We are a start-up that sells soil-nutrient maps to potato growers, and our staff still take every reading by hand. We need a small solar-powered robot that drives along the furrows, takes the readings and radios them to us; the first units must be with growers this season.

1. Ten a year, at no more than €3,500 each to make, bought parts included. Tooling: €500 in all.
2. The furrows leave 450 mm of clear width. Ground clearance at least 55 mm. It must turn round within a 1 m circle at the row's end.
3. Drive at 0.5 m/s. Ruts and clods jolt it: whatever it carries must bear three times its own weight.
4. Carry our soil sensor: body 45 × 15 × 53 mm, three pins 70 mm long, RS-485 cable, up to 0.2 kg. Push the pins upright at least 50 mm into tilled soil at wheel level, with up to 50 N, and pull them out again.
5. Hold the sensor with its pin tips 300 mm out from its mount on the robot, ahead or to either side, for wiping and calibration.
6. Run 3.5 hours without sun at a mean draw of 45 W, on 14.8 V lithium cells. Our mains chargers give 16.8 V, 5 A, on a 5.5 × 2.5 mm plug.
7. Charge from the sun while working. The collector tilts at least 45° each way, by hand, without tools.
8. At most 16 kg, and under 1 m high at any tilt.
9. Detect obstacles ahead and to both sides, take pictures and know its position.
10. Work in showers, dust and mud splash. No hosing down; no IP certificate needed.
11. One button stops wheels and sensor drive. The battery must come out without opening the electronics.

The maker is a general engineering workshop that saws, machines, welds, bends and prints, with the usual outside suppliers for castings, mouldings, extrusions, cut sheet, rubber, coatings and circuit boards.

**Design reasoning**

## What a day in the furrow asks

I first aimed at 12.5 kg. My piece-by-piece estimate reaches 13.9 kg, so I size the drives for that, with about 43 N on each front wheel.

- **Turning on the spot.** With a grip of 0.7 and a rolling resistance of 0.15, a front wheel needs 0.7 × 43 × 157.5/219 + 0.15 × 43 = 28 N. At 102.5 mm radius that is 2.9 N m.
- **Pushing the pins.** 50 N acts upward at the tips.
- **Clods.** Carried parts see three times their weight. A clod on the front tie bar can take the whole thrust: 0.7 × 13.9 × 9.81 = 95 N.

## Four choices that fix the layout

| Question | Taken | Alternative, and why it loses |
|---|---|---|
| Turning | Four driven wheels that skid | Steered front wheels: at 35° lock the outer rear tyre runs a 1.26 m circle, and the limit is 1 m |
| Moving the sensor | Five-axis arm | Upright slide: pushes well, but can't hold the sensor 300 mm out to either side |
| Carrying the wheel | Its own two bearings | Gearbox shaft: 43 × 39 + 21 × 102.5 = 3.8 N m of bending on 8 mm |
| Body | Screwed angle, cut sheet, printed covers | Castings or mouldings: tools alone would pass €500 |

## Wheels big enough to clear their own drives

The bought pneumatic wheels are 205 × 56 mm. The axle carriers hang 36 mm below the axle, so they clear the ground by 66.5 mm; a 150 mm wheel would leave 39 mm.

Each wheel has a 12 V planetary gear motor rated 3 N m at 60 rpm. Its D shaft slides into a stainless stub axle that runs in two 15 × 28 × 7 bearings. One drum centres the motor on one side of its end wall and the bearing housing on the other, so both shafts lie in line. Wheelbase is 315 mm and track 304 mm.

## Pushing close in, where levers are short

The arm has links of 105 and 100 mm and reaches 381 mm to the pin tips. To push, it folds until the pins stand only 65 mm ahead of the shoulder. The line of force then passes through the middle of the roll servo's horn.

| Axis | Needs, N m | Rated / peak |
|---|---|---|
| Wheel | 2.9 | 3 / 6 |
| Base | only turns the arm | 0.7 / 2 |
| Shoulder | 50 × 0.065 = 3.25 | 2.1 / 6 |
| Elbow | 50 × 0.040 = 2.0 | 1.5 / 4.5 |
| Wrist | 50 × 0.010 = 0.5 | 0.7 / 2 |
| Roll | turns the sensor only | 0.35 / 1 |

Shoulder and elbow work above their rating for the seconds of a push. The cost aim speaks for standard hobby servos, but this stays open: their heating and wear over a day's pushes must be worked out and tested before release, and stronger servos fitted if they fail. The controller reads the shoulder's current and stops at 50 N.

The base turns in a 25 × 37 × 7 bearing, which takes the arm's weight and side loads. Nothing holds the arm down in it, so a push pulls on the base servo's horn; that is to be tested. At each pitch joint one fork leg is driven by the horn and the other runs on a small flanged bearing.

## A sun roof over a scanner

The 530 × 350 mm, 30 W panel hangs between two steel posts on friction washers and wing nuts. A screw head in each post stops it at 49.5° either way. At three times its weight each post carries 1.89 × 9.81 × 3/2 = 28 N, which gives 106 MPa at the outer screw hole of its foot.

The laser scanner stands on the deck below. The satellite receiver lies under the deck, so the deck is acrylic; metal would shield it.

## What ten a year allows

| Pieces | Material | Process, and what it asks |
|---|---|---|
| Rails, uprights | 6063 angle and flat | Sawn, drilled in jigs; straight lengths only |
| Floor, shelf, hatch, tray, cross bar, rear plate, carriers, arm brackets | 5052 sheet, 1.5 to 3 mm | Laser, some bent; inside radius of one thickness |
| Posts; nut strips, tie stay | S355; S235 | Laser, posts and stay bent; powder coated or zinc plated |
| Drums, housings, hubs, spacers, tie bars | 6061 | Turned; seats that must align are cut in one chucking |
| Bearing block | 6061 | Milled from two sides |
| Stub axles | Stainless 303 | Turned; D socket and keyway milled |
| Four housing tiers, drive box, motor pans, battery lid | PA12 | Nylon powder; hollow shapes without supports |
| Battery case, sensor clamp and cap | PETG | Filament; case and clamp open side up, cap flat |
| Deck; gaskets | Acrylic; EPDM foam | Laser |
| Controller board | FR4 | From a board supplier |

Motors, servos, scanner, camera, panel, cells, converters and fasteners are catalogue parts.

## Power and leads

The pack holds 14.8 × 20 = 296 Wh. A relay feeds the wheel drivers and the servo converter; the stop button opens its coil. The computer stays on.

The arm's leads run outside the links in a tied bundle, with loops at the joints, to an in-line plug beside the base; only the base servo's lead bypasses it. They enter the drive box through a split grommet whose 20 mm hole passes the plugs. Leads to the hatch are cut 100 mm over length so that it can be lowered.

## Building it and getting back in

Floor, lower rails and carriers come first, then the drives, built on the bench. The hatch goes up from below with its electronics, followed by motor pans, drive box and arm base. Uprights and housing tiers follow, then deck, arm, wheels and panel. The battery follows, and the arm's leads are tied and plugged last.

To change the battery, unplug it, take out two screws from below and lift it off its dovetail. To reach the drivers, take off the two motor pans and then the hatch's four screws.

## Check against the brief

| Target | Verdict |
|---|---|
| €3,500; €500 tooling | Not costed; hobby servos, cut sheet, sawn bar and printed covers serve it, but parts and jigs must be priced before release |
| First units this season | Not shown: delivery times must be gathered, and the low sensors come first |
| 450 mm furrow | Met: 391 mm over the wing nuts, 380 over the axle ends, with the arm kept ahead |
| 55 mm clearance | Met: 66 mm, under the tie stay |
| 1 m turning circle | About 0.8 m with the arm drawn in; to be tested, as torque is 2.9 of 3 N m |
| 0.5 m/s | Met: 0.59 m/s at 330°/s |
| Three times own weight | Posts met for a single downward jolt: 106 MPa, and S355 yields at 355. Fatigue at the screw hole is to be worked out; sideways jolts and the rest to be tested, as there are no springs |
| Sensor, 0.2 kg | Fit met: the clamp's 45.6 mm pocket takes its 45 mm body, and a slot its cable outlet; 0.2 kg to be tested with the reach |
| 50 mm deep, 50 N | The arm's travel allows 60 mm; the force is to be tested, and needs about 12.7 kg of robot to keep the front wheels down. So is pulling out, where the arm's weight adds to the shoulder's load |
| 300 mm out | Reach met: 381 mm. Holding torque at the shoulder, estimated 1.5 of 2.1 N m, to be tested |
| 3.5 h at 45 W | Met: 296/45 = 6.6 h nominal |
| 14.8 V cells, your chargers | Met: four cells in series, full at 16.8 V; 5.5 × 2.5 mm socket for 5 A |
| Charging at work | Partly met: 30 W lengthens the run but can't carry the mean 45 W. Question to the buyer: is that enough, or may the panel tilt less? One of 45 W would be 795 mm long at this width, and at 45° its edge would hang at 678 − 795/2 × sin 45° = 397 mm, blinding the scanner at 425 mm |
| Tilt 45° by hand | Met: 49.5° each way |
| Under 1 m | Met: 887 mm at full tilt |
| 16 kg | 13.9 kg estimated; to be weighed, also under each front wheel |
| Obstacles ahead and beside | Missed: the scanner sees only what stands higher than about 425 mm, and needs the arm lowered; the camera must find lower things ahead. Low distance sensors ahead and on both sides must be added; their height and aim, and how they tell ridges from obstacles, are to be worked out in a furrow |
| Pictures, position | Camera fitted; satellite reception under the panel to be tested |
| Readings by radio | Only 2.4 GHz Wi-Fi is fitted, and its range isn't shown. Question to the buyer: is there a receiver by the field? If not, a mobile modem must be added |
| Showers and mud | To be tested; gaskets, drains and pans, no rating |
| One stop button | It cuts the supply of both; without brakes, the run-out is to be tested |
| Battery out | Met: plug and two screws are outside, no cover is opened |

Weak spots, of which I accept only the rear plate's blind angle as it is:

- The front wheels lift at about 2 × 43 × 315/495 = 55 N, close above the push limit; at 12.5 kg they lift at about 49 N, just below it. In hard soil the pins stop short. So I hold the load on each front wheel at 43 N, with ballast in front if it comes out lighter, and no more than that, as turning already takes 2.9 of 3 N m.
- The arm has no brakes: it sinks when power is cut, also by the stop button. Its limits are in software. The pins could drop on a hand that wipes them, so a brush and a calibration cup go in the box, each on a 300 mm handle whose last 100 mm, behind a collar, is the grip. Held there from beyond the tips, they keep the hand at least (300 − 70) + 200 = 430 mm out from the arm's base, while the pins reach 381 mm.
- The rear plate hides some 67° behind the scanner, and each post about 6° beside it, which the side sensors still to be added must cover.

The model that follows has no low sensors, brush or cup yet. I hold back its release until they are there.

design.py (build123d, millimetres) builds the pieces and their assembly, and ends with product, the parts list, where each made piece names the folder of its shop programs. Its other words: bodies: what moves as one, the first standing still; joins: how the copies of a body hold; joints: a tree, each at 0 in the pose drawn; flexible: thin and springy; stops: copies that meet at the end of a range; rolls: how it runs on the floor; cables: drawn only; order: each copy with the way it comes from, and how far; show: about six seconds of the product at work; along: threaded on before the wire is fixed; digs: goes into the ground; yearly: how many are made in a year; spec: the ratings, loads, sizes and flows of such a product; drives: what moves each axis; tools: tool points with their payload. Part 1 of 4:

FILE: design.py
"""Solar potato field rover: four driven wheels, a five-axis servo arm with a soil probe, a laser scanner and a tilting panel."""
import math
from functools import cache

from build123d import *


# Sheet gauges, screw holes and gaskets
THIN, MEDIUM, THICK = 1.52, 1.9, 3.04
CLEAR = {2.5: 2.9, 3: 3.4, 4: 4.5, 5: 5.5}
WIDE_HOLE = 4  # for M3 screws that lie far apart in a printed piece
INSERT_LENGTH = {2.5: 4, 3: 5, 4: 6}
CLINCH_HOLE, STANDOFF_D, STANDOFF_L = 5.4, 4.2, 8
FOAM, SEAL, DRAIN_D = 2, 1.4, 3  # gaskets as cut and as squeezed, and drain holes

# Frame
ANGLE, ANGLE_WALL, FLAT_BAR = 25, 2, 3
RAIL_X, BODY_Y = 102, 152.5
BOTTOM_Z, MIDDLE_Z, TOP_Z = 149, 260, 400
BOTTOM_RAIL_L, MIDDLE_RAIL_L = 400, 335
NOSE_Y = BODY_Y - BOTTOM_RAIL_L
FLANGE_X, UPRIGHT_Y = RAIL_X - ANGLE / 2, BODY_Y - ANGLE / 2
UPRIGHT_HOLES = (BOTTOM_Z + ANGLE / 2, MIDDLE_Z - ANGLE / 2, TOP_Z - ANGLE / 2)
FLOOR_Z, FLOOR_HALF = BOTTOM_Z + ANGLE_WALL, RAIL_X - ANGLE_WALL - 0.5
FLOOR_TOP, SHELF_END = FLOOR_Z + THICK, -130
SHELF_SCREWS_Y, TAIL_SCREW_Y = (-235, -165), 144
HATCH_Z, HATCH_HALF, HATCH_Y, OPENING_HALF, OPENING_Y = FLOOR_Z - MEDIUM, 76, (-128, 113), 72.5, (-114, 100)
HATCH_SCREWS = [(x, y) for x in (-60, 60) for y in (-120, 107)]
HATCH_DRAINS = [(x, y) for x in (-68, 68) for y in (-110, 96)]
TRAY_SCREW_Y = 120
TRAY_TOP = MIDDLE_Z + THIN
GROMMET_HOLE = 20  # passes the largest plug, a JST VH of 16 across its corners
TRUNK_Y, FEED_AT, PACK_LEADS_AT = 25, (-64, 130), (62, -133)  # grommets in the tray

# Drive box in the lower bay
BOX_W, BOX_L, BOX_H, BOX_WALL, BOX_Y = 158, 265, 68, 1.8, 5
BOX_RAIL_L, BOX_RAIL_H, BOX_RAIL_W = 250, 30, 20
FLOOR_SCREWS, BOX_SCREWS, BOX_SCREW_Z = (-110, 0, 110), (-65, 65), 24.5  # from the box's middle
SOCKET_Y, SOCKET_Z, SOCKET_W, SOCKET_H = -10, 35, 16, 8  # XT60 plug and socket of the drive box
INLET_X, INLET_Z = 37, 14  # way in for the arm's leads

# Wheels and drives; lengths along an axle count from the rover's middle
WHEEL_D, TYRE_W, BEAD_D, RIM_D, RIM_W, RIM_WALL, LUGS = 205, 56, 100, 118, 40, 1.2, 40
TRACK, FRONT_AXLE_Y, REAR_AXLE_Y, AXLE_Z = 304, -165, 150, WHEEL_D / 2
CARRIER_X, CARRIER_W = 78, 72
CARRIER_SCREWS = [(x, y) for x in (-60, 60) for y in (-27, 27)]
LEG_X, CARRIER_ROOF = CARRIER_X - THICK, FLOOR_Z - THICK - AXLE_Z  # the carrier's inside
GEARBOX_D, GEARBOX_L, CAN_D, CAN_L, ENCODER_D, ENCODER_L = 36, 39.5, 35.8, 57, 32, 14  # 36 mm planetary gear motor
MOTOR_BOSS, MOTOR_BOSS_L, MOTOR_PCD, MOTOR_TAPPED, MOTOR_SINK = 22, 2.5, 28, 7, 6.8
MOTOR_SHAFT, MOTOR_FLAT, MOTOR_SHAFT_L, MOTOR_FLAT_L = 8, 7, 20, 15  # D shaft
PRESS, SLIP = 0.01, 0.02  # interference of the bearings' outer rings; play of the shafts and pilots
DRUM_D, DRUM_L, DRUM_WALL, DRUM_DEEP, DRUM_END = 70, 42, 2.5, 35, 5
MOTOR_X = CARRIER_X + DRUM_DEEP
HOUSING_X = MOTOR_X + DRUM_END
BEARING_BORE, BEARING_D, BEARING_W, INNER_RING_D, SHOULDER_D = 15, 28, 7, 19.2, 19  # 6902-2RS, and the shoulders on its inner ring
SPACER_D, SPACER_BORE, SPACER_L, SPACER_STEP = 27, 15.5, 7.8, 1
HOUSING_D, HOUSING_L, HOUSING_BORE, SEAT_L, HOUSING_FLANGE_D, HOUSING_FLANGE, HOUSING_PCD = 34, 24, 25, 22, 66, 4, 58
JOURNAL_D, SEAT_D, HUB_X = BEARING_BORE - SLIP, BEARING_D - PRESS, HOUSING_X + SEAT_L
HUB_BORE, HUB_L, HUB_FLANGE_D, HUB_FLANGE, SPIGOT_D, WHEEL_PCD = 10, 26, 56, 8, 20, 46
HUB_FACE = TRACK / 2 - RIM_WALL - HUB_X
AXLE_HEAD_L, JOURNAL_END, AXLE_SEAT_END, AXLE_END, AXLE_THREAD = 2, -0.5, 22, 50, 8  # from the hub's inner end
JOURNAL_START = -2 * BEARING_W - SPACER_L
AXLE_START, RELIEF_D, RELIEF_W = JOURNAL_START - AXLE_HEAD_L, 6.2, 3
SOCKET_PLAY, SOCKET_DEPTH, SOCKET_MOUTH, SOCKET_PILOT, SOCKET_SLOT = 0.06, 17.5, 12.4, 5.8, (5.4, 4.8)  # the axle's D socket
SOCKET_FLAT = MOTOR_FLAT - MOTOR_SHAFT / 2 + SLIP
KEY, KEY_L, KEY_AT, KEY_FLOOR, KEY_ROOF = 3, 16, 12, 3.2, 6.4  # DIN 6885 A 3 x 3 x 16
PAN_R, PAN_WALL, PAN_EAR, PAN_SCREWS = 20.5, 1.5, 3, ((-35, 28), (35, 28))
DUCT_W, DUCT_L, DUCT_LOW, DUCT_R, DUCT_AT = 38, 78, -10, 30, 63  # over the motors' leads, up to the hatch's grommet
TIE_D, TIE_L, TIE_THREAD_L, TIE_DRILLED = 8, 149.9, 10, 13
STAY_X, STAY_W, STAY_L, STAY_FOOT, STAY_SCREW, STAY_AHEAD, COLLAR_D, COLLAR_W = 53, 22, 82, 24, 16, 3, 16, 8
BREAK = 0.5  # lead-in chamfer on turned pieces

# Housing: four nested tiers under a deck
TIER_X, TIER_WALL = RAIL_X - ANGLE_WALL, 3
TIER_H = (TOP_Z - ANGLE_WALL - MIDDLE_Z) / 4
TIER_Z = [MIDDLE_Z + k * TIER_H for k in range(5)]
DECK_W, DECK_L, DECK_T = 153, 297, 3
LEDGE_W, UPSTAND, DECK_SCREW_X, DECK_SCREW_Y = 12.5, 1.5, 70, 142  # under the deck's edge
DECK_SCREWS = [(x, y) for x in (-DECK_SCREW_X, DECK_SCREW_X) for y in (-DECK_SCREW_Y, -50, 50, DECK_SCREW_Y)] + [(0, -DECK_SCREW_Y), (0, DECK_SCREW_Y)]
LUG_X, LUG_W, LUG_T, LUGS_Y = 92, 10, 5.5, (95, 70)  # lugs that screw the lower three tiers together
SWITCH_Z, STOP_X, CONTROL_FUSE_X, SWITCH_X, FUSE_X, CHARGE_X, GLAND_X = 312, 70, 40, 8, -26, -50, -76  # in the rear wall
CAMERA_X, CAMERA_Z, CAMERA_BOARD, CAMERA_PITCH, CAMERA_STAND, RIBBON_RISE = -80, 339, 38, 30, 5.5, 22
ANTENNA_AT, ANTENNA_TURN, ANTENNA_Z, ANTENNA_L, ANTENNA_THREAD = (-57, 125), -55, 7, 100, 6.35  # RP-SMA, 1/4-36
SCANNER_Y, SCANNER_BASE, SCANNER_BASE_H, SCANNER_D, SCANNER_H, SCANNER_PITCH = -35, 68, 18, 76, 38, 52
PLATE_W, PLATE_LOW, PLATE_BEND_Z, PLATE_RISE, PLATE_LEAN = 245, 368, 402, 80, 11
PLATE_SCREW_X, PLATE_SCREW_Z = 50, 382
WRAP_D, WRAP_BORE, WRAP_R, WRAP_KNEE, WRAP_ANGLE, WRAP_DROP = 13, 10, 205, 22, 34.5, 50
WRAP_X, WRAP_APEX, WRAP_OFF, CLIP_ANGLE = 8, 45, 8.5, 18

# Battery
CASE_W, CASE_H, CASE_L, CASE_WALL, CASE_Z, LID_T, LID_STAND = 132, 106, 75, 2.4, FLOOR_TOP + 40, 3, 10.4
LID_Y = -BODY_Y - LID_STAND
RIB_W, RIB_H = 16, 8
LID_SCREWS = [(x, z) for x in (-60, 60) for z in (RIB_H / 2, CASE_H - RIB_H / 2)]
PACK_W, PACK_H, PACK_L = 120, 89.4, 70  # 4S7P of 18650 cells
POST_X, POST_Y = 57, -215
DOVETAIL, DOVETAIL_Z, DOVETAIL_H = (16, 24, 9.4), 270, 20  # neck, head and depth of the cleat that the battery hangs on
BAY_X, BAY_Z, BAY_WALL, PACK_SOCKET_Z, PACK_FUSE_AT = (20, 54), (12, 94), 1.6, 24, (29, 62)  # in the lid: fuse and XT60 socket
BAY_FLOOR = LID_T + LID_STAND - 0.6 - BAY_WALL

# Modules: middle, and pitch of their holes
COMPUTER_AT, COMPUTER_PITCH = (-50, -95), (49, 58)
USB_PORTS, USB_Y, USB_Z, USB_SHELL, USB_DEEP, USB_GRIP = (-19, -1), 54, 12, (12, 4.5, 12), 9, (16, 8, 28)  # USB-A, on the computer
NAVIGATOR_AT, NAVIGATOR_PITCH = (50, -100), (30, 30)
CHARGER_AT, CHARGER_PITCH = (-52, 55), 92
LOGIC_CONVERTER_AT, SERVO_CONVERTER_AT, CONVERTER_PITCH = (52, -10), (50, 64), 56
DRIVERS_AT, DRIVER_PITCH = ((-43, -80), (-43, 70)), (47, 47)
CONTROLLER_AT, CONTROLLER_SIZE, CONTROLLER_PITCH, BOARD_T = (31, -42), (80, 100), (72, 92), 1.6
RELAY_AT = (-43, -22)
HATCH_BAR_AT, TRAY_BAR_AT, BAR_PITCH, BAR_H = (0, 47), (20, 75), 40, 12
SERVO_PLUGS = [(x, -42) for x in range(-25, 20, 11)]  # on the controller board
ENCODER_PLUGS, DRIVER_PLUGS = [(-33, y) for y in range(-22, 30, 16)], [(33, 12), (33, 31)]
PROBE_PLUG, SUPPLY_TERMINAL, USB_SOCKET = (33, -6), (33, -29), (-8, 48)

# Panel
PANEL_W, PANEL_L, PANEL_H, PANEL_WALL, PANEL_TILT = 350, 530, 18, 1.5, 10
PIVOT_Z, POST_W, POST_OVER = 678, 19, 10
PIVOT_HEAD, PIVOT_HEAD_H = 8, 3.5  # ISO 4017 M5
PIVOT_UP = PANEL_WALL + PIVOT_HEAD / 2 + 0.1  # a flat of the bolt's head lies on the frame's flange, so that the bolt can't turn
STOP_DROP, STOP_HEAD = 14, 7  # the screw in each post that the frame's underside meets
WASHER_D, WASHER_T, BACKING_T, SPRING_T, POST_SCREWS_X = 15, 1, 1.2, 1.2, (82, 92)
CROSS_BAR_HALF, CROSS_BAR_W, CROSS_BAR_DOWN = 98.2, 30, 9  # under the roof, from post to post
CELL_W, CELL_L, CELL_GAP = 78.5, 53, 2
POST_IN = PANEL_W / 2 + WASHER_T

# Standard servo: z along its output, from the underside of its ears; the long end at -x
SERVO_L, SERVO_W, SERVO_UP, SERVO_DOWN, SERVO_NOSE, EARS_L, EAR_T = 40.4, 20, 10, 26.7, 10.1, 54.5, 2.5
SERVO_MID = SERVO_NOSE - SERVO_L / 2
EAR_PITCH = (49.5, 10)
EAR_HOLES = [(SERVO_MID + i * EAR_PITCH[0] / 2, j * EAR_PITCH[1] / 2) for i in (-1, 1) for j in (-1, 1)]
HORN_D, HORN_T, HORN_TOP, HORN_PCD = 20, 3.1, 17, 14
LEAD_EXIT = (SERVO_NOSE + 2, 0, -22.7)

# Arm
BASE_X, BASE_Y, BASE_EARS_Z = -23, -280, 208
BASE_W, BASE_FRONT, BASE_BACK, BASE_TAIL, BASE_LIP, BASE_RIB = 70, -15, 35, 76, 13, 19
LIP_EAR_X, LIP_EAR_H, LIP_HOLES_Z = 20.6, 42, (27, 36)
BASE_STANDOFF, BASE_STANDOFF_D, DRIVER_HOLE = 18, 7.1, 6.5
BASE_FLOOR_Z = FLOOR_Z + BASE_STANDOFF
BASE_SCREWS = [(x, y) for x in (-22, 22) for y in (41, 68)]
TURRET_BORE, TURRET_BEARING_D, TURRET_RING_D, TURRET_FLANGE_D, TURRET_FLANGE = 25, 37, 28.8, 28, 1.5  # 6805-2RS and its hub
BLOCK_D, BLOCK_W, BLOCK_TAIL, BLOCK_SEAT_Z, BLOCK_RELIEF_D, BLOCK_RELIEF = 41, 28, -39.5, 12, 35, 0.5  # in the base servo's coordinates
BLOCK_WINDOW, BLOCK_WINDOW_TOP, BLOCK_CORNER, BLOCK_BLEND = (42, 22, 3.5), 12.3, 4, 8
BLOCK_TOP = BLOCK_SEAT_Z + BEARING_W
TURRET_TOP = BLOCK_TOP + TURRET_FLANGE
CRADLE_L, CRADLE_SIDE, CRADLE_DEEP, CRADLE_REACH, CRADLE_NOTCH, CRADLE_PATTERN = 58, 14.9, 31.7, 11, 5.7, 14
WINDOW = SERVO_L + 0.8
FORK_W, FORK_IN, FORK_L, FORK_HOLES = 25, 52, 52.5, (20, 35)
PIVOT_D, PIVOT_W, PIVOT_FLANGE, PIVOT_STANDOFF, PIVOT_MOUTH = 8, 4, 0.9, 4, 8.6  # F693ZZ
UPPER_ARM, FOREARM = 2 * FORK_L, 100
SERVO_SHIFT = FORK_IN / 2 - HORN_TOP  # the ears' plane beside a link's middle
SIDE_STEP = CRADLE_PATTERN - SERVO_SHIFT  # the links' middle beside the base and roll axes
PROBE_W, PROBE_T, PROBE_L, PIN_L, PIN_PITCH, OUTLET_D, OUTLET_Z = 45, 15, 53, 70, 15, 8, 22
CLAMP_W, CLAMP_BASE, CLAMP_H, CLAMP_BACK, CAP_T, CAP_H, CLAMP_SCREW_X, CLAMP_SCREW_Z = 64, 11, 42, 4, 4, 16, 27.5, 20
PROBE_TILT, CLAMP_SEAT = 30, 5  # the probe leans outward, so that its pins point nearly at the wrist's axis
STRIP_W, STRIP_L = 7, 17  # nut strips under the servos' ears
TIE_BAND, TIE_WIDE, TIES_X, POST_TIES_Z = 0.8, 2.5, (40, 60), (440, 600)  # cable ties
ARM_PLUG_AT, ARM_PLUG_WAY, ARM_PLUG_SIZE, ARM_PLUG_PITCH = (34, -274, 226), (0.4, 0, -1), (20, 8, 22), 3.8
SLACK_D, SLACK_X, SLACK_Z, SLACK_STEP = 26, -26, 13, 1.5  # the loose turn in the shoulder servo's lead
HEADING, SHOULDER_UP, ELBOW_UP, WRIST_UP = 202, 12, -36, -36


# ---------------------------------------------------------------- modelling aids

def block(x0, x1, y0, y1, z0, z1, mode=Mode.ADD):
    with Locations(((x0 + x1) / 2, (y0 + y1) / 2, (z0 + z1) / 2)):
        Box(abs(x1 - x0), abs(y1 - y0), abs(z1 - z0), mode=mode)


def boss(point, way, d, length, mode=Mode.ADD):
    with Locations(Plane(point, z_dir=way)):
        Cylinder(d / 2, length, align=(Align.CENTER, Align.CENTER, Align.MIN), mode=mode)


def bore(point, way, d, length):
    boss(point, way, d, length, Mode.SUBTRACT)


def drilled(point, way, d, length, tip_d):
    """A blind hole that ends in the 118 degree point of a drill of tip_d."""
    bore(point, way, d, length)
    with Locations(Plane(Vector(point) + Vector(way) * length, z_dir=way)):
        Cone(tip_d / 2, 0, 0.3 * tip_d, align=(Align.CENTER, Align.CENTER, Align.MIN), mode=Mode.SUBTRACT)


def insert_hole(point, way, d):
    bore(point, way, d + 1, INSERT_LENGTH[d] + 2.5)


def outline(points, plane=Plane.XZ):
    with BuildSketch(plane) as sketch:
        Polygon(*points, align=None)
    return sketch.sketch


def folded(points, t, plane):
    """The section of a sheet along a middle line, bent at an inside radius of one thickness."""
    path = [Vector(p) for p in points]
    normals = [(b - a).normalized().rotate(Axis.Z, 90) for a, b in zip(path, path[1:])]
    mitres = [normals[0], *((a + b) / (1 + a.dot(b)) for a, b in zip(normals, normals[1:])), normals[-1]]
    left, right = ([p + m * side * t / 2 for p, m in zip(path, mitres)] for side in (1, -1))
    with BuildSketch(plane) as sketch:
        Polygon(*[(p.X, p.Y) for p in right + left[::-1]], align=None)
        for k in range(1, len(path) - 1):
            inner, outer = (left, right) if normals[k - 1].cross(normals[k]).Z > 0 else (right, left)
            fillet(sketch.vertices().sort_by_distance(outer[k])[0], 2 * t)
            fillet(sketch.vertices().sort_by_distance(inner[k])[0], t)
    return sketch.sketch


def circle_of(pcd, count, start):
    return [(pcd / 2 * math.cos(a), pcd / 2 * math.sin(a)) for a in (math.radians(start + 360 * k / count) for k in range(count))]


def corners(pitch, middle=(0, 0)):
    return [(middle[0] + i * pitch[0] / 2, middle[1] + j * pitch[1] / 2) for i in (-1, 1) for j in (-1, 1)]


def pair(pitch, middle=(0, 0)):
    return [(middle[0], middle[1] + j * pitch / 2) for j in (-1, 1)]


UP, DOWN, RIGHT, LEFT, BACK, AHEAD = (0, 0, 1), (0, 0, -1), (1, 0, 0), (-1, 0, 0), (0, 1, 0), (0, -1, 0)
HORN_HOLES = circle_of(HORN_PCD, 4, 45)
FLANGE_HOLES = circle_of(HOUSING_PCD, 3, 90)  # the first takes the tie bar
MOTOR_HOLES = circle_of(MOTOR_PCD, 4, 45)
WHEEL_HOLES = circle_of(WHEEL_PCD, 4, 45)
TIE_Y = FRONT_AXLE_Y - HOUSING_PCD / 2
FLOOR_GROMMETS_Y = (FRONT_AXLE_Y + DUCT_AT, REAR_AXLE_Y - DUCT_AT)
FRONT_PAN_SCREWS, REAR_PAN_SCREWS = ([(x, axle_y + inward * y) for x, y in PAN_SCREWS] for axle_y, inward in ((FRONT_AXLE_Y, 1), (REAR_AXLE_Y, -1)))
BOTTOM_RAIL_SCREWS = (*SHELF_SCREWS_Y, *(BOX_Y + y for y in FLOOR_SCREWS), TAIL_SCREW_Y)
BASE_MID_X = BASE_X - SERVO_MID
BASE_SCREWS_AT = [(BASE_MID_X + x, BASE_Y + y) for x, y in BASE_SCREWS]
HATCH_STANDOFFS = [p for at in DRIVERS_AT for p in corners(DRIVER_PITCH, at)] + corners(CONTROLLER_PITCH, CONTROLLER_AT)
HATCH_CLINCHES = pair(CONVERTER_PITCH, SERVO_CONVERTER_AT) + pair(BAR_PITCH, HATCH_BAR_AT) + [RELAY_AT]
TRAY_STANDOFFS = corners(COMPUTER_PITCH, COMPUTER_AT) + corners(NAVIGATOR_PITCH, NAVIGATOR_AT)
TRAY_CLINCHES = pair(CHARGER_PITCH, CHARGER_AT) + pair(CONVERTER_PITCH, LOGIC_CONVERTER_AT) + pair(BAR_PITCH, TRAY_BAR_AT)
ARM_LEADS = [(*p, d) for p, d in zip(circle_of(10, 6, 90), (2.4, 2.4, 3, 3, 2.4, 4))]  # roll, wrist, elbow, shoulder and base servos, probe
ARM_PLUG_WAYS = {k: ARM_PLUG_PITCH * (n - 2) for n, k in enumerate((0, 1, 2, 5, 3))}  # all but the base servo's
TRUNK_LEADS = [(-3, 0, 3), (3, 0, 3.5)]  # relay coil and USB
AXLE_LEADS = [(x, y, d) for x in (-3, 3) for y, d in ((-3, 3), (3, 2.4))]  # motors and encoders
TRAY_SCREWS = corners((2 * FLANGE_X, 2 * TRAY_SCREW_Y))
TRAY_GROMMETS = [(0, TRUNK_Y), FEED_AT, PACK_LEADS_AT]
TIER_SCREWS = [corners((2 * LUG_X, 2 * y)) for y in LUGS_Y]  # at the first joint and at the second
SCANNER_SCREWS = corners((SCANNER_PITCH, SCANNER_PITCH))
POST_SCREWS = [(s * x, 0) for s in (-1, 1) for x in POST_SCREWS_X]
CAMERA_HOLES = corners((CAMERA_PITCH, CAMERA_PITCH), (CAMERA_X, CAMERA_Z))


def pattern(point, way, length):
    """The arm brackets' common holes: one in the middle and the horn's four round it."""
    plane = Plane(point, x_dir=RIGHT if way[0] == 0 else BACK, z_dir=way)
    bore(point, way, 6, length)
    for p in HORN_HOLES:
        bore(plane.from_local_coords(p), way, CLEAR[3], length)


# ---------------------------------------------------------------- frame

def rail(y0, y1, web_holes, flange_holes, hand=1, wide=ANGLE, high=ANGLE, web_at=ANGLE / 2, flange_at=ANGLE / 2, web_d=CLEAR[4], flange_d=CLEAR[4]):
    """Aluminium angle along y with its heel on the axis: the flange along +x, the web along +z."""
    with BuildPart() as part:
        section = [(0, 0), (wide, 0), (wide, ANGLE_WALL), (ANGLE_WALL, ANGLE_WALL), (ANGLE_WALL, high), (0, high)]
        extrude(outline(section, Plane.XZ.offset(-min(hand * y0, hand * y1))), amount=y1 - y0, dir=BACK)
        for y in web_holes:
            bore((0, hand * y, web_at), RIGHT, web_d, ANGLE_WALL)
        for y in flange_holes:
            bore((flange_at, hand * y, 0), UP, flange_d, ANGLE_WALL)
    return part.part


def make_left_bottom_rail(hand=1):
    return rail(NOSE_Y, BODY_Y, (-UPRIGHT_Y, UPRIGHT_Y), BOTTOM_RAIL_SCREWS, hand, web_d=CLINCH_HOLE, flange_d=CLINCH_HOLE)


def make_right_bottom_rail():
    return make_left_bottom_rail(-1)


def make_right_middle_rail(hand=1):
    return rail(BODY_Y - MIDDLE_RAIL_L, BODY_Y, (-UPRIGHT_Y, UPRIGHT_Y), (-TRAY_SCREW_Y, TRAY_SCREW_Y), hand, web_d=CLINCH_HOLE)


def make_left_middle_rail():
    return make_right_middle_rail(-1)


def make_top_rail():
    with BuildPart() as part:
        add(rail(-BODY_Y, BODY_Y, (-UPRIGHT_Y, UPRIGHT_Y), ()))
        for x in POST_SCREWS_X:
            bore((RAIL_X - x, 0, 0), UP, CLEAR[4], ANGLE_WALL)
    return part.part


def make_box_rail():
    return rail(-BOX_RAIL_L / 2, BOX_RAIL_L / 2, BOX_SCREWS, FLOOR_SCREWS, 1, BOX_RAIL_W, BOX_RAIL_H, BOX_SCREW_Z, FLANGE_X - BOX_W / 2, CLEAR[3])


def make_upright():
    """The top hole is a size larger, so that the top tier can be pressed down on the others before it is screwed."""
    with BuildPart() as part:
        block(-FLAT_BAR / 2, FLAT_BAR / 2, -ANGLE / 2, ANGLE / 2, 0, TOP_Z - BOTTOM_Z)
        for z, d in zip(UPRIGHT_HOLES, (CLEAR[4], CLEAR[4], CLEAR[5])):
            bore((-FLAT_BAR / 2, 0, z - BOTTOM_Z), RIGHT, d, FLAT_BAR)
    return part.part


def plate(points, t, holes, corner=3):
    """A flat sheet with rounded corners; holes: (diameter, places)."""
    with BuildPart() as part:
        with BuildSketch() as sketch:
            Polygon(*points, align=None)
            fillet(sketch.vertices(), corner)
            for d, places in holes:
                with Locations(*places):
                    Circle(d / 2, mode=Mode.SUBTRACT)
        extrude(amount=t)
    return part.part


def rectangle(half, y0, y1):
    return [(-half, y0), (half, y0), (half, y1), (-half, y1)]


def gasket(outer, windows, screws=()):
    """A frame of foam sheet, as thick as it is cut: what closes on it presses it to SEAL."""
    with BuildPart() as part:
        add(plate(outer, FOAM, [(CLEAR[3], screws)] if screws else [], 2))
        for window in windows:
            add(plate(window, FOAM, [], 1), mode=Mode.SUBTRACT)
    return part.part


def make_arm_shelf():
    screws = [(s * FLANGE_X, y) for s in (-1, 1) for y in SHELF_SCREWS_Y] + [(x, FRONT_AXLE_Y + y) for x, y in CARRIER_SCREWS]
    screws += [(-POST_X, POST_Y), (POST_X, POST_Y), (STAY_X - STAY_SCREW, TIE_Y)]
    return plate(rectangle(FLOOR_HALF, NOSE_Y, SHELF_END), THICK, [(CLEAR[4], screws), (CLINCH_HOLE, FRONT_PAN_SCREWS), (BASE_STANDOFF_D, BASE_SCREWS_AT)])


def make_floor_plate():
    side = [(FLOOR_HALF, SHELF_END + 0.5), (FLOOR_HALF, BODY_Y), (LEG_X, BODY_Y), (LEG_X, REAR_AXLE_Y + CARRIER_W / 2)]
    screws = [(s * FLANGE_X, y) for s in (-1, 1) for y in (*(BOX_Y + y for y in FLOOR_SCREWS), TAIL_SCREW_Y)] + [(x, REAR_AXLE_Y + y) for x, y in CARRIER_SCREWS]
    with BuildPart() as part:
        add(plate(side + [(-x, y) for x, y in side[::-1]], THICK, [(CLEAR[4], screws), (CLINCH_HOLE, HATCH_SCREWS + REAR_PAN_SCREWS)]))
        add(plate(rectangle(OPENING_HALF, *OPENING_Y), THICK, []), mode=Mode.SUBTRACT)
    return part.part


def make_hatch():
    """Carries the drive electrics, and drops out between the axles on four screws."""
    holes = [(CLEAR[4], HATCH_SCREWS), (STANDOFF_D, HATCH_STANDOFFS), (CLINCH_HOLE, HATCH_CLINCHES), (GROMMET_HOLE, [(0, y) for y in FLOOR_GROMMETS_Y]), (DRAIN_D, HATCH_DRAINS)]
    return plate(rectangle(HATCH_HALF, *HATCH_Y), MEDIUM, holes)


def make_tray():
    holes = [(CLEAR[4], TRAY_SCREWS), (STANDOFF_D, TRAY_STANDOFFS), (CLINCH_HOLE, TRAY_CLINCHES), (GROMMET_HOLE, TRAY_GROMMETS)]
    end = BODY_Y - TIER_WALL - 0.5
    return plate(rectangle(TIER_X - TIER_WALL - 0.5, -end, end), THIN, holes)


def make_drive_box():
    """A hood over the drivers and the controller, open toward the hatch; z counts from the floor under its gasket."""
    with BuildPart() as part:
        block(-BOX_W / 2 + 0.1, BOX_W / 2 - 0.1, -BOX_L / 2, BOX_L / 2, SEAL, BOX_H)
        fillet(part.edges().filter_by(Axis.Z) + part.edges().group_by(Axis.Z)[-1], 3)
        block(BOX_WALL - BOX_W / 2, BOX_W / 2 - BOX_WALL, BOX_WALL - BOX_L / 2, BOX_L / 2 - BOX_WALL, 0, BOX_H - BOX_WALL, Mode.SUBTRACT)
        for s in (-1, 1):
            for y in BOX_SCREWS:
                boss((s * BOX_W / 2, y, BOX_SCREW_Z), (-s, 0, 0), 9, 7)
                bore((s * BOX_W / 2, y, BOX_SCREW_Z), (-s, 0, 0), 4, 7)
        block(-BOX_W / 2 + 1, -BOX_W / 2 + 6, SOCKET_Y - SOCKET_W / 2 - 2, SOCKET_Y + SOCKET_W / 2 + 2, SOCKET_Z - SOCKET_H / 2 - 2, SOCKET_Z + SOCKET_H / 2 + 2)
        block(-BOX_W / 2, -BOX_W / 2 + 6, SOCKET_Y - SOCKET_W / 2, SOCKET_Y + SOCKET_W / 2, SOCKET_Z - SOCKET_H / 2, SOCKET_Z + SOCKET_H / 2, Mode.SUBTRACT)
        bore((INLET_X, -BOX_L / 2, INLET_Z), BACK, GROMMET_HOLE, BOX_WALL)
        bore((0, TRUNK_Y - BOX_Y, BOX_H), DOWN, GROMMET_HOLE, BOX_WALL)
    return part.part


def make_box_gasket():
    return gasket(rectangle(BOX_W / 2 - 0.1, -BOX_L / 2 - 1.5, BOX_L / 2 + 1.5), [rectangle(BOX_W / 2 - 4.5, 3 - BOX_L / 2, BOX_L / 2 - 3)])


# ---------------------------------------------------------------- wheel drives

def make_axle_carrier():
    """A U that hangs under the floor and carries both drives of an axle; the origin lies on the axle, the tie bar at -y."""
    x, top, r = CARRIER_X - THICK / 2, CARRIER_ROOF + THICK / 2, CARRIER_W / 2
    with BuildPart() as part:
        extrude(folded([(-x, -r), (-x, top), (x, top), (x, -r)], THICK, Plane.XZ), amount=r, both=True)
        with BuildSketch(Plane.YZ):
            Circle(r)
            Rectangle(CARRIER_W, 2 * top, align=(Align.CENTER, Align.MIN))
        extrude(amount=CARRIER_X, both=True, mode=Mode.INTERSECT)
        for p in CARRIER_SCREWS:
            bore((*p, CARRIER_ROOF), UP, CLINCH_HOLE, THICK)
        for p in (*PAN_SCREWS, (STAY_X - STAY_SCREW, -HOUSING_PCD / 2)):
            bore((*p, CARRIER_ROOF), UP, CLEAR[4], THICK)
        for s in (-1, 1):
            for d, places in ((GEARBOX_D + 1, [(0, 0)]), (CLEAR[4], FLANGE_HOLES[:1]), (CLINCH_HOLE, FLANGE_HOLES[1:])):
                for u, v in places:
                    bore((s * CARRIER_X, -v, u), (-s, 0, 0), d, THICK)
    return part.part


def make_bearing_housing():
    """Its flange is the pilot that centres it in the drum, and so on the motor."""
    b, seat, r, pilot = HOUSING_BORE / 2, SEAT_D / 2, HOUSING_D / 2, (HOUSING_FLANGE_D - SLIP) / 2
    with BuildPart() as part:
        revolve(outline([(seat + BREAK, 0), (pilot - BREAK, 0), (pilot, BREAK), (pilot, HOUSING_FLANGE), (r, HOUSING_FLANGE), (r, HOUSING_L - BREAK), (r - BREAK, HOUSING_L),
                         (b, HOUSING_L), (b, SEAT_L), (seat, SEAT_L), (seat, BREAK)]), Axis.Z)
        for p in FLANGE_HOLES:
            bore((*p, 0), UP, CLEAR[4], HOUSING_FLANGE)
    return part.part


def make_stub_axle():
    """The motor's D shaft slides into a socket of its own shape, whose flat runs out in two round reliefs."""
    head, journal, seat, thread = SHOULDER_D / 2, JOURNAL_D / 2, (HUB_BORE - SLIP) / 2, AXLE_THREAD / 2
    with BuildPart() as part:
        revolve(outline([(0, AXLE_START + SOCKET_MOUTH / 2), (SOCKET_MOUTH / 2, AXLE_START), (head, AXLE_START), (head, JOURNAL_START), (journal, JOURNAL_START), (journal, JOURNAL_END - 1),
                         (journal - 1, JOURNAL_END), (seat, JOURNAL_END), (seat, AXLE_SEAT_END - BREAK), (seat - BREAK, AXLE_SEAT_END), (RELIEF_D / 2, AXLE_SEAT_END),
                         (RELIEF_D / 2, AXLE_SEAT_END + RELIEF_W), (thread, AXLE_SEAT_END + RELIEF_W), (thread, AXLE_END - 1), (thread - 1, AXLE_END), (0, AXLE_END)]), Axis.Z)
        drilled((0, 0, AXLE_START), UP, SOCKET_PILOT, SOCKET_DEPTH, SOCKET_PILOT)
        with BuildSketch(Plane.XY.offset(AXLE_START)):
            Circle((MOTOR_SHAFT + SOCKET_PLAY) / 2)
            split(bisect_by=Plane.XZ.offset(-SOCKET_FLAT))
            with Locations((0, SOCKET_FLAT - SOCKET_SLOT[1] / 2)):
                SlotCenterToCenter(*SOCKET_SLOT)
        extrude(amount=SOCKET_DEPTH, mode=Mode.SUBTRACT)
        with BuildSketch(Plane((0, KEY_FLOOR, KEY_AT), x_dir=UP, z_dir=BACK)):
            SlotOverall(KEY_L, KEY)
        extrude(amount=KEY, mode=Mode.SUBTRACT)
    return part.part


def make_bearing_spacer():
    """Its collar keeps it in the middle of the seat until the axle is in."""
    with BuildPart() as part:
        boss((0, 0, 0), UP, SHOULDER_D, SPACER_L)
        boss((0, 0, SPACER_STEP), UP, SPACER_D, SPACER_L - 2 * SPACER_STEP)
        bore((0, 0, 0), UP, SPACER_BORE, SPACER_L)
    return part.part


def make_wheel_hub():
    r, back = HUB_BORE / 2, HUB_FACE - HUB_FLANGE
    with BuildPart() as part:
        revolve(outline([(r, BREAK), (r + BREAK, 0), (SHOULDER_D / 2, 0), (SHOULDER_D / 2, back), (HUB_FLANGE_D / 2, back), (HUB_FLANGE_D / 2, HUB_FACE),
                         (SPIGOT_D / 2, HUB_FACE), (SPIGOT_D / 2, HUB_L - BREAK), (SPIGOT_D / 2 - BREAK, HUB_L), (r, HUB_L)]), Axis.Z)
        block(0, KEY_ROOF, -KEY / 2, KEY / 2, 0, HUB_L, Mode.SUBTRACT)
        for p in WHEEL_HOLES:
            bore((*p, back), UP, 5, HUB_FLANGE)
    return part.part


def make_drive_drum():
    """Houses the gearbox. Its end wall centres the motor's boss on one side and the bearing housing on the other."""
    r, pilot, recess, wall_end = DRUM_D / 2, MOTOR_BOSS / 2, HOUSING_FLANGE_D / 2, DRUM_DEEP + DRUM_END
    with BuildPart() as part:
        revolve(outline([(r - DRUM_WALL, 0), (r, 0), (r, DRUM_L - BREAK), (r - BREAK, DRUM_L), (recess, DRUM_L), (recess, wall_end), (pilot + BREAK, wall_end), (pilot, wall_end - BREAK),
                         (pilot, DRUM_DEEP + BREAK), (pilot + BREAK, DRUM_DEEP), (r - DRUM_WALL, DRUM_DEEP)]), Axis.Z)
        for p in FLANGE_HOLES:
            bore((*p, DRUM_DEEP), UP, CLEAR[4], DRUM_END)
        with Locations(*[(*p, wall_end) for p in MOTOR_HOLES]):
            CounterSinkHole(CLEAR[3] / 2, MOTOR_SINK / 2, DRUM_END, 90)
    return part.part


def pan_sections(inset):
    """The trough's section and the duct's, inset from their outsides."""
    with BuildSketch(Plane.YZ) as trough:
        Circle(PAN_R - inset)
        Rectangle(2 * (PAN_R - inset), CARRIER_ROOF, align=(Align.CENTER, Align.MIN))
    with BuildSketch(Plane.YZ) as duct:
        with Locations((0, CARRIER_ROOF)):
            Rectangle(DUCT_L - inset, CARRIER_ROOF - DUCT_LOW - inset, align=(Align.MIN, Align.MAX))
        fillet(duct.vertices().group_by(Axis.Y)[0].sort_by(Axis.X)[-1], DUCT_R - inset)
    return trough.sketch, duct.sketch


def make_motor_pan():
    """A trough round both motors of an axle and a duct round their leads; carrier and hatch close the top."""
    with BuildPart() as part:
        for inset, mode in ((0, Mode.ADD), (PAN_WALL, Mode.SUBTRACT)):
            trough, duct = pan_sections(inset)
            extrude(trough, amount=LEG_X - 0.4, both=True, mode=mode)
            extrude(duct, amount=DUCT_W / 2 - inset, both=True, mode=mode)
        for x, y in PAN_SCREWS:
            block(math.copysign(DUCT_W / 2, x), x + math.copysign(7, x), PAN_R, y + 7, CARRIER_ROOF - PAN_EAR, CARRIER_ROOF)
            bore((x, y, CARRIER_ROOF), DOWN, CLEAR[4], PAN_EAR)
        nut_y = -FLANGE_HOLES[1][1]
        for s in (-1, 1):
            block(s * (LEG_X - THICK - 0.4), s * LEG_X, -PAN_R, PAN_R, CARRIER_ROOF - THICK, CARRIER_ROOF, Mode.SUBTRACT)  # the carrier's bend
            block(s * (LEG_X - THICK - 0.4), s * LEG_X, nut_y - 4.4, PAN_R - PAN_WALL, -PAN_R, 0, Mode.SUBTRACT)  # passes the lower clinch nut
            bore((s * LEG_X / 2, 0, 0), DOWN, DRAIN_D, PAN_R + 1)
    return part.part


def make_tie_bar():
    with BuildPart() as part:
        boss((0, 0, 0), UP, TIE_D, TIE_L)
        drilled((0, 0, 0), UP, 4, TIE_DRILLED, 3.3)
        drilled((0, 0, TIE_L), DOWN, 4, TIE_DRILLED, 3.3)
    return part.part


def make_tie_stay():
    """The origin lies over the tie bar; the strip stands a little ahead of it, clear of the motor pan."""
    with BuildPart() as part:
        extrude(folded([(-STAY_FOOT, -THICK / 2), (-THICK / 2, -THICK / 2), (-THICK / 2, -STAY_L)], THICK, Plane.XZ.offset(STAY_AHEAD)), amount=STAY_W / 2, both=True)
        fillet(part.edges().filter_by(Axis.X).group_by(Axis.Z)[0], 3)
        bore((-STAY_SCREW, 0, 0), DOWN, CLINCH_HOLE, THICK)
        bore((0, 0, -CARRIER_ROOF), LEFT, TIE_D + 0.5, THICK)
    return part.part


def make_gear_motor():
    with BuildPart() as part:
        boss((0, 0, 0), DOWN, GEARBOX_D, GEARBOX_L)
        boss((0, 0, -GEARBOX_L), DOWN, CAN_D, CAN_L)
        boss((0, 0, -GEARBOX_L - CAN_L), DOWN, ENCODER_D, ENCODER_L)
        boss((0, 0, 0), UP, MOTOR_BOSS - SLIP, MOTOR_BOSS_L)
        bore((0, 0, 0), UP, MOTOR_SHAFT + 0.1, MOTOR_BOSS_L)
        for p in MOTOR_HOLES:
            bore((*p, 0), DOWN, 3, MOTOR_TAPPED)
    return part.part


def make_gear_motor_shaft():
    with BuildPart() as part:
        boss((0, 0, 0.1), UP, MOTOR_SHAFT - SLIP, MOTOR_SHAFT_L - 0.1)
        chamfer(part.edges().sort_by(Axis.Z)[-1], 0.4)
        block(-MOTOR_SHAFT, MOTOR_SHAFT, MOTOR_FLAT - MOTOR_SHAFT / 2, MOTOR_SHAFT, MOTOR_SHAFT_L - MOTOR_FLAT_L, MOTOR_SHAFT_L, Mode.SUBTRACT)
    return part.part


def tyre_section(inset):
    r, w = WHEEL_D / 2 - inset, TYRE_W / 2 - inset
    with BuildSketch(Plane.XZ) as sketch:
        with BuildLine() as half:
            Polyline((BEAD_D / 2, 0), (BEAD_D / 2, RIM_W / 2 - inset), (RIM_D / 2 - 2, RIM_W / 2 - inset), (RIM_D / 2 + 0.5, RIM_W / 2 + 2.6 - inset))
            ThreePointArc((RIM_D / 2 + 0.5, RIM_W / 2 + 2.6 - inset), (78, w), (r - 10, w - 2))
            ThreePointArc((r - 10, w - 2), (r - 6, w - 4.8), (r - 3.6, w - 9.5))
            RadiusArc((r - 3.6, w - 9.5), (r, 0), 48 - inset)
            mirror(half.line, Plane.XZ)
        make_face()
    return sketch.sketch


def make_tyre():
    """Lug tread: cranked grooves from a middle rib over each shoulder, staggered by half a pitch, with a notch between them."""
    with BuildPart() as groove:
        with BuildSketch(Plane.YZ.offset(WHEEL_D / 2 - 15)):
            Polygon((2.4, 3), (5.6, 3), (5.6, 9.5), (1.7, 13.5), (1.7, 30), (-1.7, 30), (-1.7, 12), (2.4, 8), align=None)
            Polygon((6.6, 21), (8.6, 21), (8.6, 30), (6.6, 30), align=None)
        extrude(amount=16)
        extrude(tyre_section(2.2), amount=10, both=True, mode=Mode.SUBTRACT)
    with BuildPart() as lug:
        revolve(tyre_section(0) - tyre_section(6), Axis.Z, 360 / LUGS)
        with PolarLocations(0, 3, -360 / LUGS, 3 * 360 / LUGS):
            add([groove.part, groove.part.rotate(Axis.X, 180).rotate(Axis.Z, 180 / LUGS)], clean=False, mode=Mode.SUBTRACT)
    return lug.part.fuse(*[lug.part.rotate(Axis.Z, k * 360 / LUGS) for k in range(1, LUGS)], glue=True)


def make_rim():  # both halves and the tube's valve as one solid
    b, w, t = BEAD_D / 2, RIM_W / 2, RIM_WALL
    half = [(33, 0), (b, 10), (b, w), (RIM_D / 2 - 2.1, w), (RIM_D / 2, w + 2.4), (RIM_D / 2 - 1, w + 3.2), (RIM_D / 2 - 2.6, w + t), (b - t, w + t), (b - t, 10.7), (32.7, t), (SPIGOT_D / 2 + 0.15, t)]
    with BuildPart() as part:
        revolve(outline(half + [(r, -z) for r, z in half[:0:-1]]), Axis.Z)
        boss((41, 0, 5), UP, 7, 20)  # valve
        for p in WHEEL_HOLES:
            bore((*p, -t), UP, CLEAR[5], 2 * t)
    return part.part


# ---------------------------------------------------------------- housing

def tier(level):
    """A ring of wall with a tongue on top and a rebate below; z counts from its foot."""
    def ring(inset, z0, z1, mode):
        block(inset - TIER_X, TIER_X - inset, inset - BODY_Y, BODY_Y - inset, z0, z1, mode)

    with BuildPart() as part:
        ring(0, 0, TIER_H, Mode.ADD)
        chamfer(part.edges(), 0.4)
        if level < 3:
            ring(1.9, TIER_H, TIER_H + 2, Mode.ADD)
        ring(TIER_WALL, 0, TIER_H + 2 if level < 3 else TIER_H - 6, Mode.SUBTRACT)
        if level > 0:
            ring(1.5, 0, 2.5, Mode.SUBTRACT)
        for joint, screws in enumerate(TIER_SCREWS):
            for x, y in screws:
                s, sides = math.copysign(1, x), (y - LUG_W / 2, y + LUG_W / 2)
                if level == joint:
                    block(x - s * LUG_W / 2, s * (TIER_X - 1), *sides, TIER_H - 9, TIER_H)
                    insert_hole((x, y, TIER_H), DOWN, 3)
                if level == joint + 1:  # this lug reaches over the tongue
                    block(x - s * LUG_W / 2, s * (TIER_X - TIER_WALL - 0.4), *sides, 0, LUG_T)
                    block(x, s * (TIER_X - 1), *sides, 2.5, LUG_T)
                    bore((x, y, 0), UP, WIDE_HOLE, LUG_T)
    return part.part


def dovetail(y, z, play=0):
    """The section of the battery's cleat, from the lid's back at y."""
    neck, head, deep = DOVETAIL
    half = [(neck / 2 + play, y), (head / 2 + play, y + deep), (head / 2 + play, y + deep + 3 * play)][:3 if play else 2]
    return outline(half + [(-u, v) for u, v in half[::-1]], Plane.XY.offset(z))


def make_base_tier():
    with BuildPart() as part:
        add(tier(0))
        for x, y in TRAY_SCREWS:
            block(x - math.copysign(6, x), math.copysign(TIER_X - TIER_WALL, x), y - 6, y + 6, THIN, 12)
            insert_hole((x, y, THIN), UP, 4)
        z, half = DOVETAIL_Z - MIDDLE_Z, DOVETAIL[1] / 2 + 5
        block(-half, half, LID_Y + 0.3, -BODY_Y, z, z + DOVETAIL_H)
        extrude(dovetail(LID_Y, z, 0.3), amount=DOVETAIL_H, dir=UP, mode=Mode.SUBTRACT)
    return part.part


def make_switch_tier():
    with BuildPart() as part:
        add(tier(1))
        for x, d in ((STOP_X, 16.2), *((x, 12.3) for x in (CONTROL_FUSE_X, SWITCH_X, FUSE_X, CHARGE_X, GLAND_X))):
            bore((x, BODY_Y, SWITCH_Z - TIER_Z[1]), AHEAD, d, TIER_WALL)
    return part.part


def make_camera_tier():
    """Two ribs carry all four of the camera's screws; their lower ends hang clear in front of the tier below."""
    with BuildPart() as part:
        add(tier(2))
        z, face = CAMERA_Z - TIER_Z[2], -BODY_Y - CAMERA_STAND
        for x in (CAMERA_X - CAMERA_PITCH / 2, CAMERA_X + CAMERA_PITCH / 2):
            block(x - 3.7, x + 3.7, face, -BODY_Y - 0.4, z - CAMERA_BOARD / 2, z + CAMERA_BOARD / 2)
            block(x - 3.7, x + 3.7, face, -BODY_Y, 0.4, z + CAMERA_BOARD / 2)
        for x, high in CAMERA_HOLES:
            bore((x, face, high - TIER_Z[2]), BACK, 3.5, CAMERA_STAND)
        block(CAMERA_X - 8.5, CAMERA_X + 8.5, -BODY_Y, TIER_WALL - BODY_Y, z + RIBBON_RISE - 1, z + RIBBON_RISE + 0.8, Mode.SUBTRACT)
    return part.part


def make_top_tier():
    """The deck lies on a gasket in a gutter, and stops on an upstand round the opening; the gutter drains through the front wall."""
    def panel(inset, z0, z1, mode):
        block(inset - DECK_W / 2, DECK_W / 2 - inset, inset - DECK_L / 2, DECK_L / 2 - inset, z0, z1, mode)

    under_deck = TIER_H - DECK_T
    gutter, bar_top = under_deck - SEAL, TIER_H - CROSS_BAR_DOWN
    with BuildPart() as part:
        add(tier(3))
        panel(-2.5, gutter - 3, TIER_H, Mode.ADD)
        block(1 - TIER_X, TIER_X - 1, -CROSS_BAR_W / 2, CROSS_BAR_W / 2, bar_top, TIER_H)
        block(-CROSS_BAR_HALF - 0.3, CROSS_BAR_HALF + 0.3, -CROSS_BAR_W / 2 - 0.3, CROSS_BAR_W / 2 + 0.3, 0, bar_top, Mode.SUBTRACT)
        for p in DECK_SCREWS:
            boss((*p, gutter), DOWN, 10, 9)
        panel(-0.4, gutter, TIER_H, Mode.SUBTRACT)
        panel(LEDGE_W - UPSTAND, gutter, under_deck, Mode.ADD)
        panel(LEDGE_W, 0, TIER_H, Mode.SUBTRACT)
        for p in DECK_SCREWS:
            insert_hole((*p, gutter), DOWN, 3)
        for p in POST_SCREWS:
            bore((*p, bar_top), UP, CLEAR[4], CROSS_BAR_DOWN)
        for s in (-1, 1):
            block(s * (DECK_W / 2 - 4), s * DECK_W / 2, -BODY_Y, -DECK_L / 2, gutter, under_deck, Mode.SUBTRACT)  # drain
            boss((s * PLATE_SCREW_X, BODY_Y, PLATE_SCREW_Z - TIER_Z[3]), AHEAD, 11, 10.5)
            insert_hole((s * PLATE_SCREW_X, BODY_Y, PLATE_SCREW_Z - TIER_Z[3]), AHEAD, 4)
            for t in (-1, 1):
                boss((s * (TIER_X - 1), t * UPRIGHT_Y, UPRIGHT_HOLES[2] - TIER_Z[3]), (-s, 0, 0), 11, 10)
                insert_hole((s * TIER_X, t * UPRIGHT_Y, UPRIGHT_HOLES[2] - TIER_Z[3]), (-s, 0, 0), 4)
                block(s * (TIER_X - 21), s * (TIER_X - 11), t * (CROSS_BAR_W / 2 + 2), t * (UPRIGHT_Y - 8), TIER_H - 6, TIER_H - 2, Mode.SUBTRACT)  # thins the roof
    return part.part


def make_cross_bar():
    """Backs the roof from side to side, so that both posts are screwed to metal and brace each other."""
    return plate(rectangle(CROSS_BAR_HALF, -CROSS_BAR_W / 2, CROSS_BAR_W / 2), THICK, [(CLINCH_HOLE, POST_SCREWS)], 2)


def make_deck():
    holes = [(WIDE_HOLE, DECK_SCREWS), (CLEAR[3], [(x, SCANNER_Y + y) for x, y in SCANNER_SCREWS]), (14, [(0, SCANNER_Y)]), (ANTENNA_THREAD + 0.25, [ANTENNA_AT])]
    return plate(rectangle(DECK_W / 2, -DECK_L / 2, DECK_L / 2), DECK_T, holes, 2)


def make_deck_gasket():
    outer, inner = (rectangle(DECK_W / 2 - inset, inset - DECK_L / 2, DECK_L / 2 - inset) for inset in (0.5, LEDGE_W - UPSTAND - 0.5))
    return gasket(outer, [inner], DECK_SCREWS)


def make_scanner_gasket():
    outer, inner = (rectangle(half, -half, half) for half in (SCANNER_BASE / 2 - 2, SCANNER_PITCH / 2 - 6))
    return gasket(outer, [inner], SCANNER_SCREWS)


def make_antenna():
    """A hinged whip on its bulkhead socket, folded flat along +x."""
    with BuildPart() as part:
        boss((0, 0, 0), DOWN, ANTENNA_THREAD, 8)
        boss((0, 0, 0), UP, 10, ANTENNA_Z)
        boss((0, -5.5, ANTENNA_Z), BACK, 12, 11)  # knuckle
        boss((0, 0, ANTENNA_Z), RIGHT, 8.5, ANTENNA_L)
        fillet(part.edges().sort_by(Axis.X)[-1], 3)
        for x in (20, 68):
            boss((x, 0, ANTENNA_Z), RIGHT, 9.5, 1.5)
    return part.part

def make_rear_plate():
    """Flush with the frame at -x and overhanging at +x; the origin lies at its bend, on the face toward the housing."""
    lean, x0 = math.radians(PLATE_LEAN), -RAIL_X - FLAT_BAR
    line = [(THIN / 2, PLATE_LOW - PLATE_BEND_Z), (THIN / 2, 0), (THIN / 2 - PLATE_RISE * math.sin(lean), PLATE_RISE * math.cos(lean))]
    with BuildPart() as part:
        extrude(folded(line, THIN, Plane.YZ.offset(x0)), amount=PLATE_W, dir=RIGHT)
        fillet([e for e in part.edges().filter_by(GeomType.LINE) if abs(e.length - THIN) < 0.01], 2)
        for s in (-1, 1):
            bore((s * PLATE_SCREW_X, 0, PLATE_SCREW_Z - PLATE_BEND_Z), BACK, CLEAR[4], THIN)
    return part.part


def on_wrap(degrees):
    """A point of the wrap's long arc, in its plane."""
    return Vector(WRAP_X, WRAP_APEX - WRAP_R) + Vector(0, WRAP_R).rotate(Axis.Z, degrees)


KNEE_CENTRE = on_wrap(WRAP_ANGLE) - Vector(0, WRAP_KNEE).rotate(Axis.Z, WRAP_ANGLE)


def on_knee(degrees):
    return KNEE_CENTRE + Vector(0, WRAP_KNEE).rotate(Axis.Z, degrees)


def make_spiral_wrap():
    with BuildPart() as part:
        with BuildLine() as path:
            arc = ThreePointArc(on_wrap(-WRAP_ANGLE), on_wrap(0), on_wrap(WRAP_ANGLE))
            ThreePointArc(on_knee(WRAP_ANGLE), on_knee(60), on_knee(90))
            Line(on_knee(90), on_knee(90) - Vector(0, WRAP_DROP))
        with BuildSketch(Plane(arc @ 0, z_dir=arc % 0)):
            Circle(WRAP_D / 2)
            Circle(WRAP_BORE / 2, mode=Mode.SUBTRACT)
        sweep(path=path.wire())
        for degrees in range(-32, 33, 5):  # the seams of its turns, as slanted rings
            with BuildSketch(Plane(on_wrap(degrees), z_dir=Vector(1, 0, 0).rotate(Axis.Z, degrees + 14))):
                Circle(WRAP_D)
                Circle(WRAP_D / 2 - 0.7, mode=Mode.SUBTRACT)
            extrude(amount=1, mode=Mode.SUBTRACT)
    return part.part


def make_wrap_clip():
    with BuildPart() as part:
        boss((-2.5, 0, 0), RIGHT, WRAP_D + 2, 5)
        block(-6, 6, -6, 6, -WRAP_OFF, 1.2 - WRAP_OFF)
        block(-2.5, 2.5, -3, 3, -WRAP_OFF, -WRAP_D / 2)
        bore((-6, 0, 0), RIGHT, WRAP_D + 0.04, 12)
        block(-6, 6, -5.6, 5.6, 2, WRAP_D, Mode.SUBTRACT)
    return part.part


def make_scanner_base():
    with BuildPart() as part:
        with BuildSketch():
            RectangleRounded(SCANNER_BASE, SCANNER_BASE, 4)
        extrude(amount=SCANNER_BASE_H)
        chamfer(part.edges().group_by(Axis.Z)[-1], 1)
        bore((0, 0, SCANNER_BASE_H), DOWN, 30.1, 6)
        for p in SCANNER_SCREWS:
            bore((*p, 0), UP, 3, 7)
        with BuildSketch(Plane.XY.offset(SCANNER_BASE_H / 2)):  # the seam of its two shells
            Rectangle(SCANNER_BASE + 1, SCANNER_BASE + 1)
            RectangleRounded(SCANNER_BASE - 1, SCANNER_BASE - 1, 3.5, mode=Mode.SUBTRACT)
        extrude(amount=0.6, mode=Mode.SUBTRACT)
        for side in (AHEAD, LEFT):  # sunk screw heads
            for u in (-15, 15):
                bore(Vector(side) * SCANNER_BASE / 2 + Vector(side).cross(Vector(UP)) * u + Vector(0, 0, 4), -Vector(side), 2.5, 0.6)
    return part.part


def make_scanner_head():
    r, low = SCANNER_D / 2, SCANNER_BASE_H + 1
    with BuildPart() as part:
        revolve(outline([(0, low - 6.9), (15, low - 6.9), (15, low), (r - 3, low), (r - 2, SCANNER_H - 6), (r, SCANNER_H - 6), (r, SCANNER_H - 2), (r - 2.5, SCANNER_H), (0, SCANNER_H)]), Axis.Z)
        block(-22, 22, -r, -26, low + 1.5, SCANNER_H - 7, Mode.SUBTRACT)
        for x, d in ((-12, 7), (12, 9)):  # laser and receiver
            boss((x, -26, low + 6.7), AHEAD, d, 4)
    return part.part


def make_camera_board():
    with BuildPart() as part:
        with BuildSketch():
            RectangleRounded(CAMERA_BOARD, CAMERA_BOARD, 2)
            with GridLocations(CAMERA_PITCH, CAMERA_PITCH, 2, 2):
                Circle(1.35, mode=Mode.SUBTRACT)
        extrude(amount=BOARD_T)
        block(-10, 10, 9, 15, -2.5, 0)  # the ribbon's socket
        block(-8, 8, 10, 15, -0.3, 0, Mode.SUBTRACT)
    return part.part


def make_camera_lens():
    """CS mount with a 6 mm lens: mount ring, focus and aperture rings, hood."""
    steps = [(0, 0), (17.5, 0), (17.5, 10), (16, 10), (16, 15), (13.5, 15), (13.5, 19), (15, 19), (15, 26), (14, 26), (14, 28), (15, 28), (15, 35), (14, 35), (14, 37), (15, 37), (15, 44), (13, 44), (9, 40), (5, 41), (0, 41.4)]
    with BuildPart() as part:
        revolve(outline([(r, z + BOARD_T) for r, z in steps]), Axis.Z)
    return part.part


def make_camera_ribbon():
    with BuildPart() as part:
        block(-8, 8, 10, RIBBON_RISE, -0.3, 0)
        block(-8, 8, RIBBON_RISE - 0.3, RIBBON_RISE, -CAMERA_STAND - 10, 0)
    return part.part


# ---------------------------------------------------------------- battery

def make_battery_case():
    """Open toward +y; the origin lies in the middle of the lid's lower edge, beyond the gasket."""
    with BuildPart() as part:
        block(-CASE_W / 2, CASE_W / 2, -CASE_L, -SEAL, 0, CASE_H)
        fillet(part.edges().filter_by(Axis.Y), 3)
        chamfer(part.edges().group_by(Axis.Y)[0], 1.5)
        block(CASE_WALL - CASE_W / 2, CASE_W / 2 - CASE_WALL, CASE_WALL - CASE_L, 0, CASE_WALL, CASE_H - CASE_WALL, Mode.SUBTRACT)
        for s in (-1, 1):
            x0, x1 = s * (CASE_W / 2 - RIB_W), s * (CASE_W / 2 - CASE_WALL)
            for edge, inward in ((0, 1), (CASE_H, -1)):
                block(x0, x1, CASE_WALL - CASE_L, -SEAL, edge + inward * CASE_WALL, edge + inward * RIB_H)
                block(x0, x0 + s * 5, -SEAL, 0, edge + inward * RIB_H / 2, edge + inward * RIB_H)  # the lid stops on these
            block(s * (PACK_W / 2 + 0.3), x1, CASE_WALL - CASE_L, -SEAL, CASE_H / 2 - 2, CASE_H / 2 + 2)
            bore((s * POST_X, POST_Y - LID_Y + LID_T, 0), UP, 5, 6.6)
        for x, z in LID_SCREWS:
            insert_hole((x, -SEAL, z), AHEAD, 3)
    return part.part


def make_lid_gasket():
    return gasket(rectangle(CASE_W / 2 - 0.3, 0.3, CASE_H - 0.3), [rectangle(CASE_W / 2 - 4, RIB_H, CASE_H - RIB_H), rectangle(CASE_W / 2 - 10.5, 3.5, CASE_H - 3.5)], LID_SCREWS)
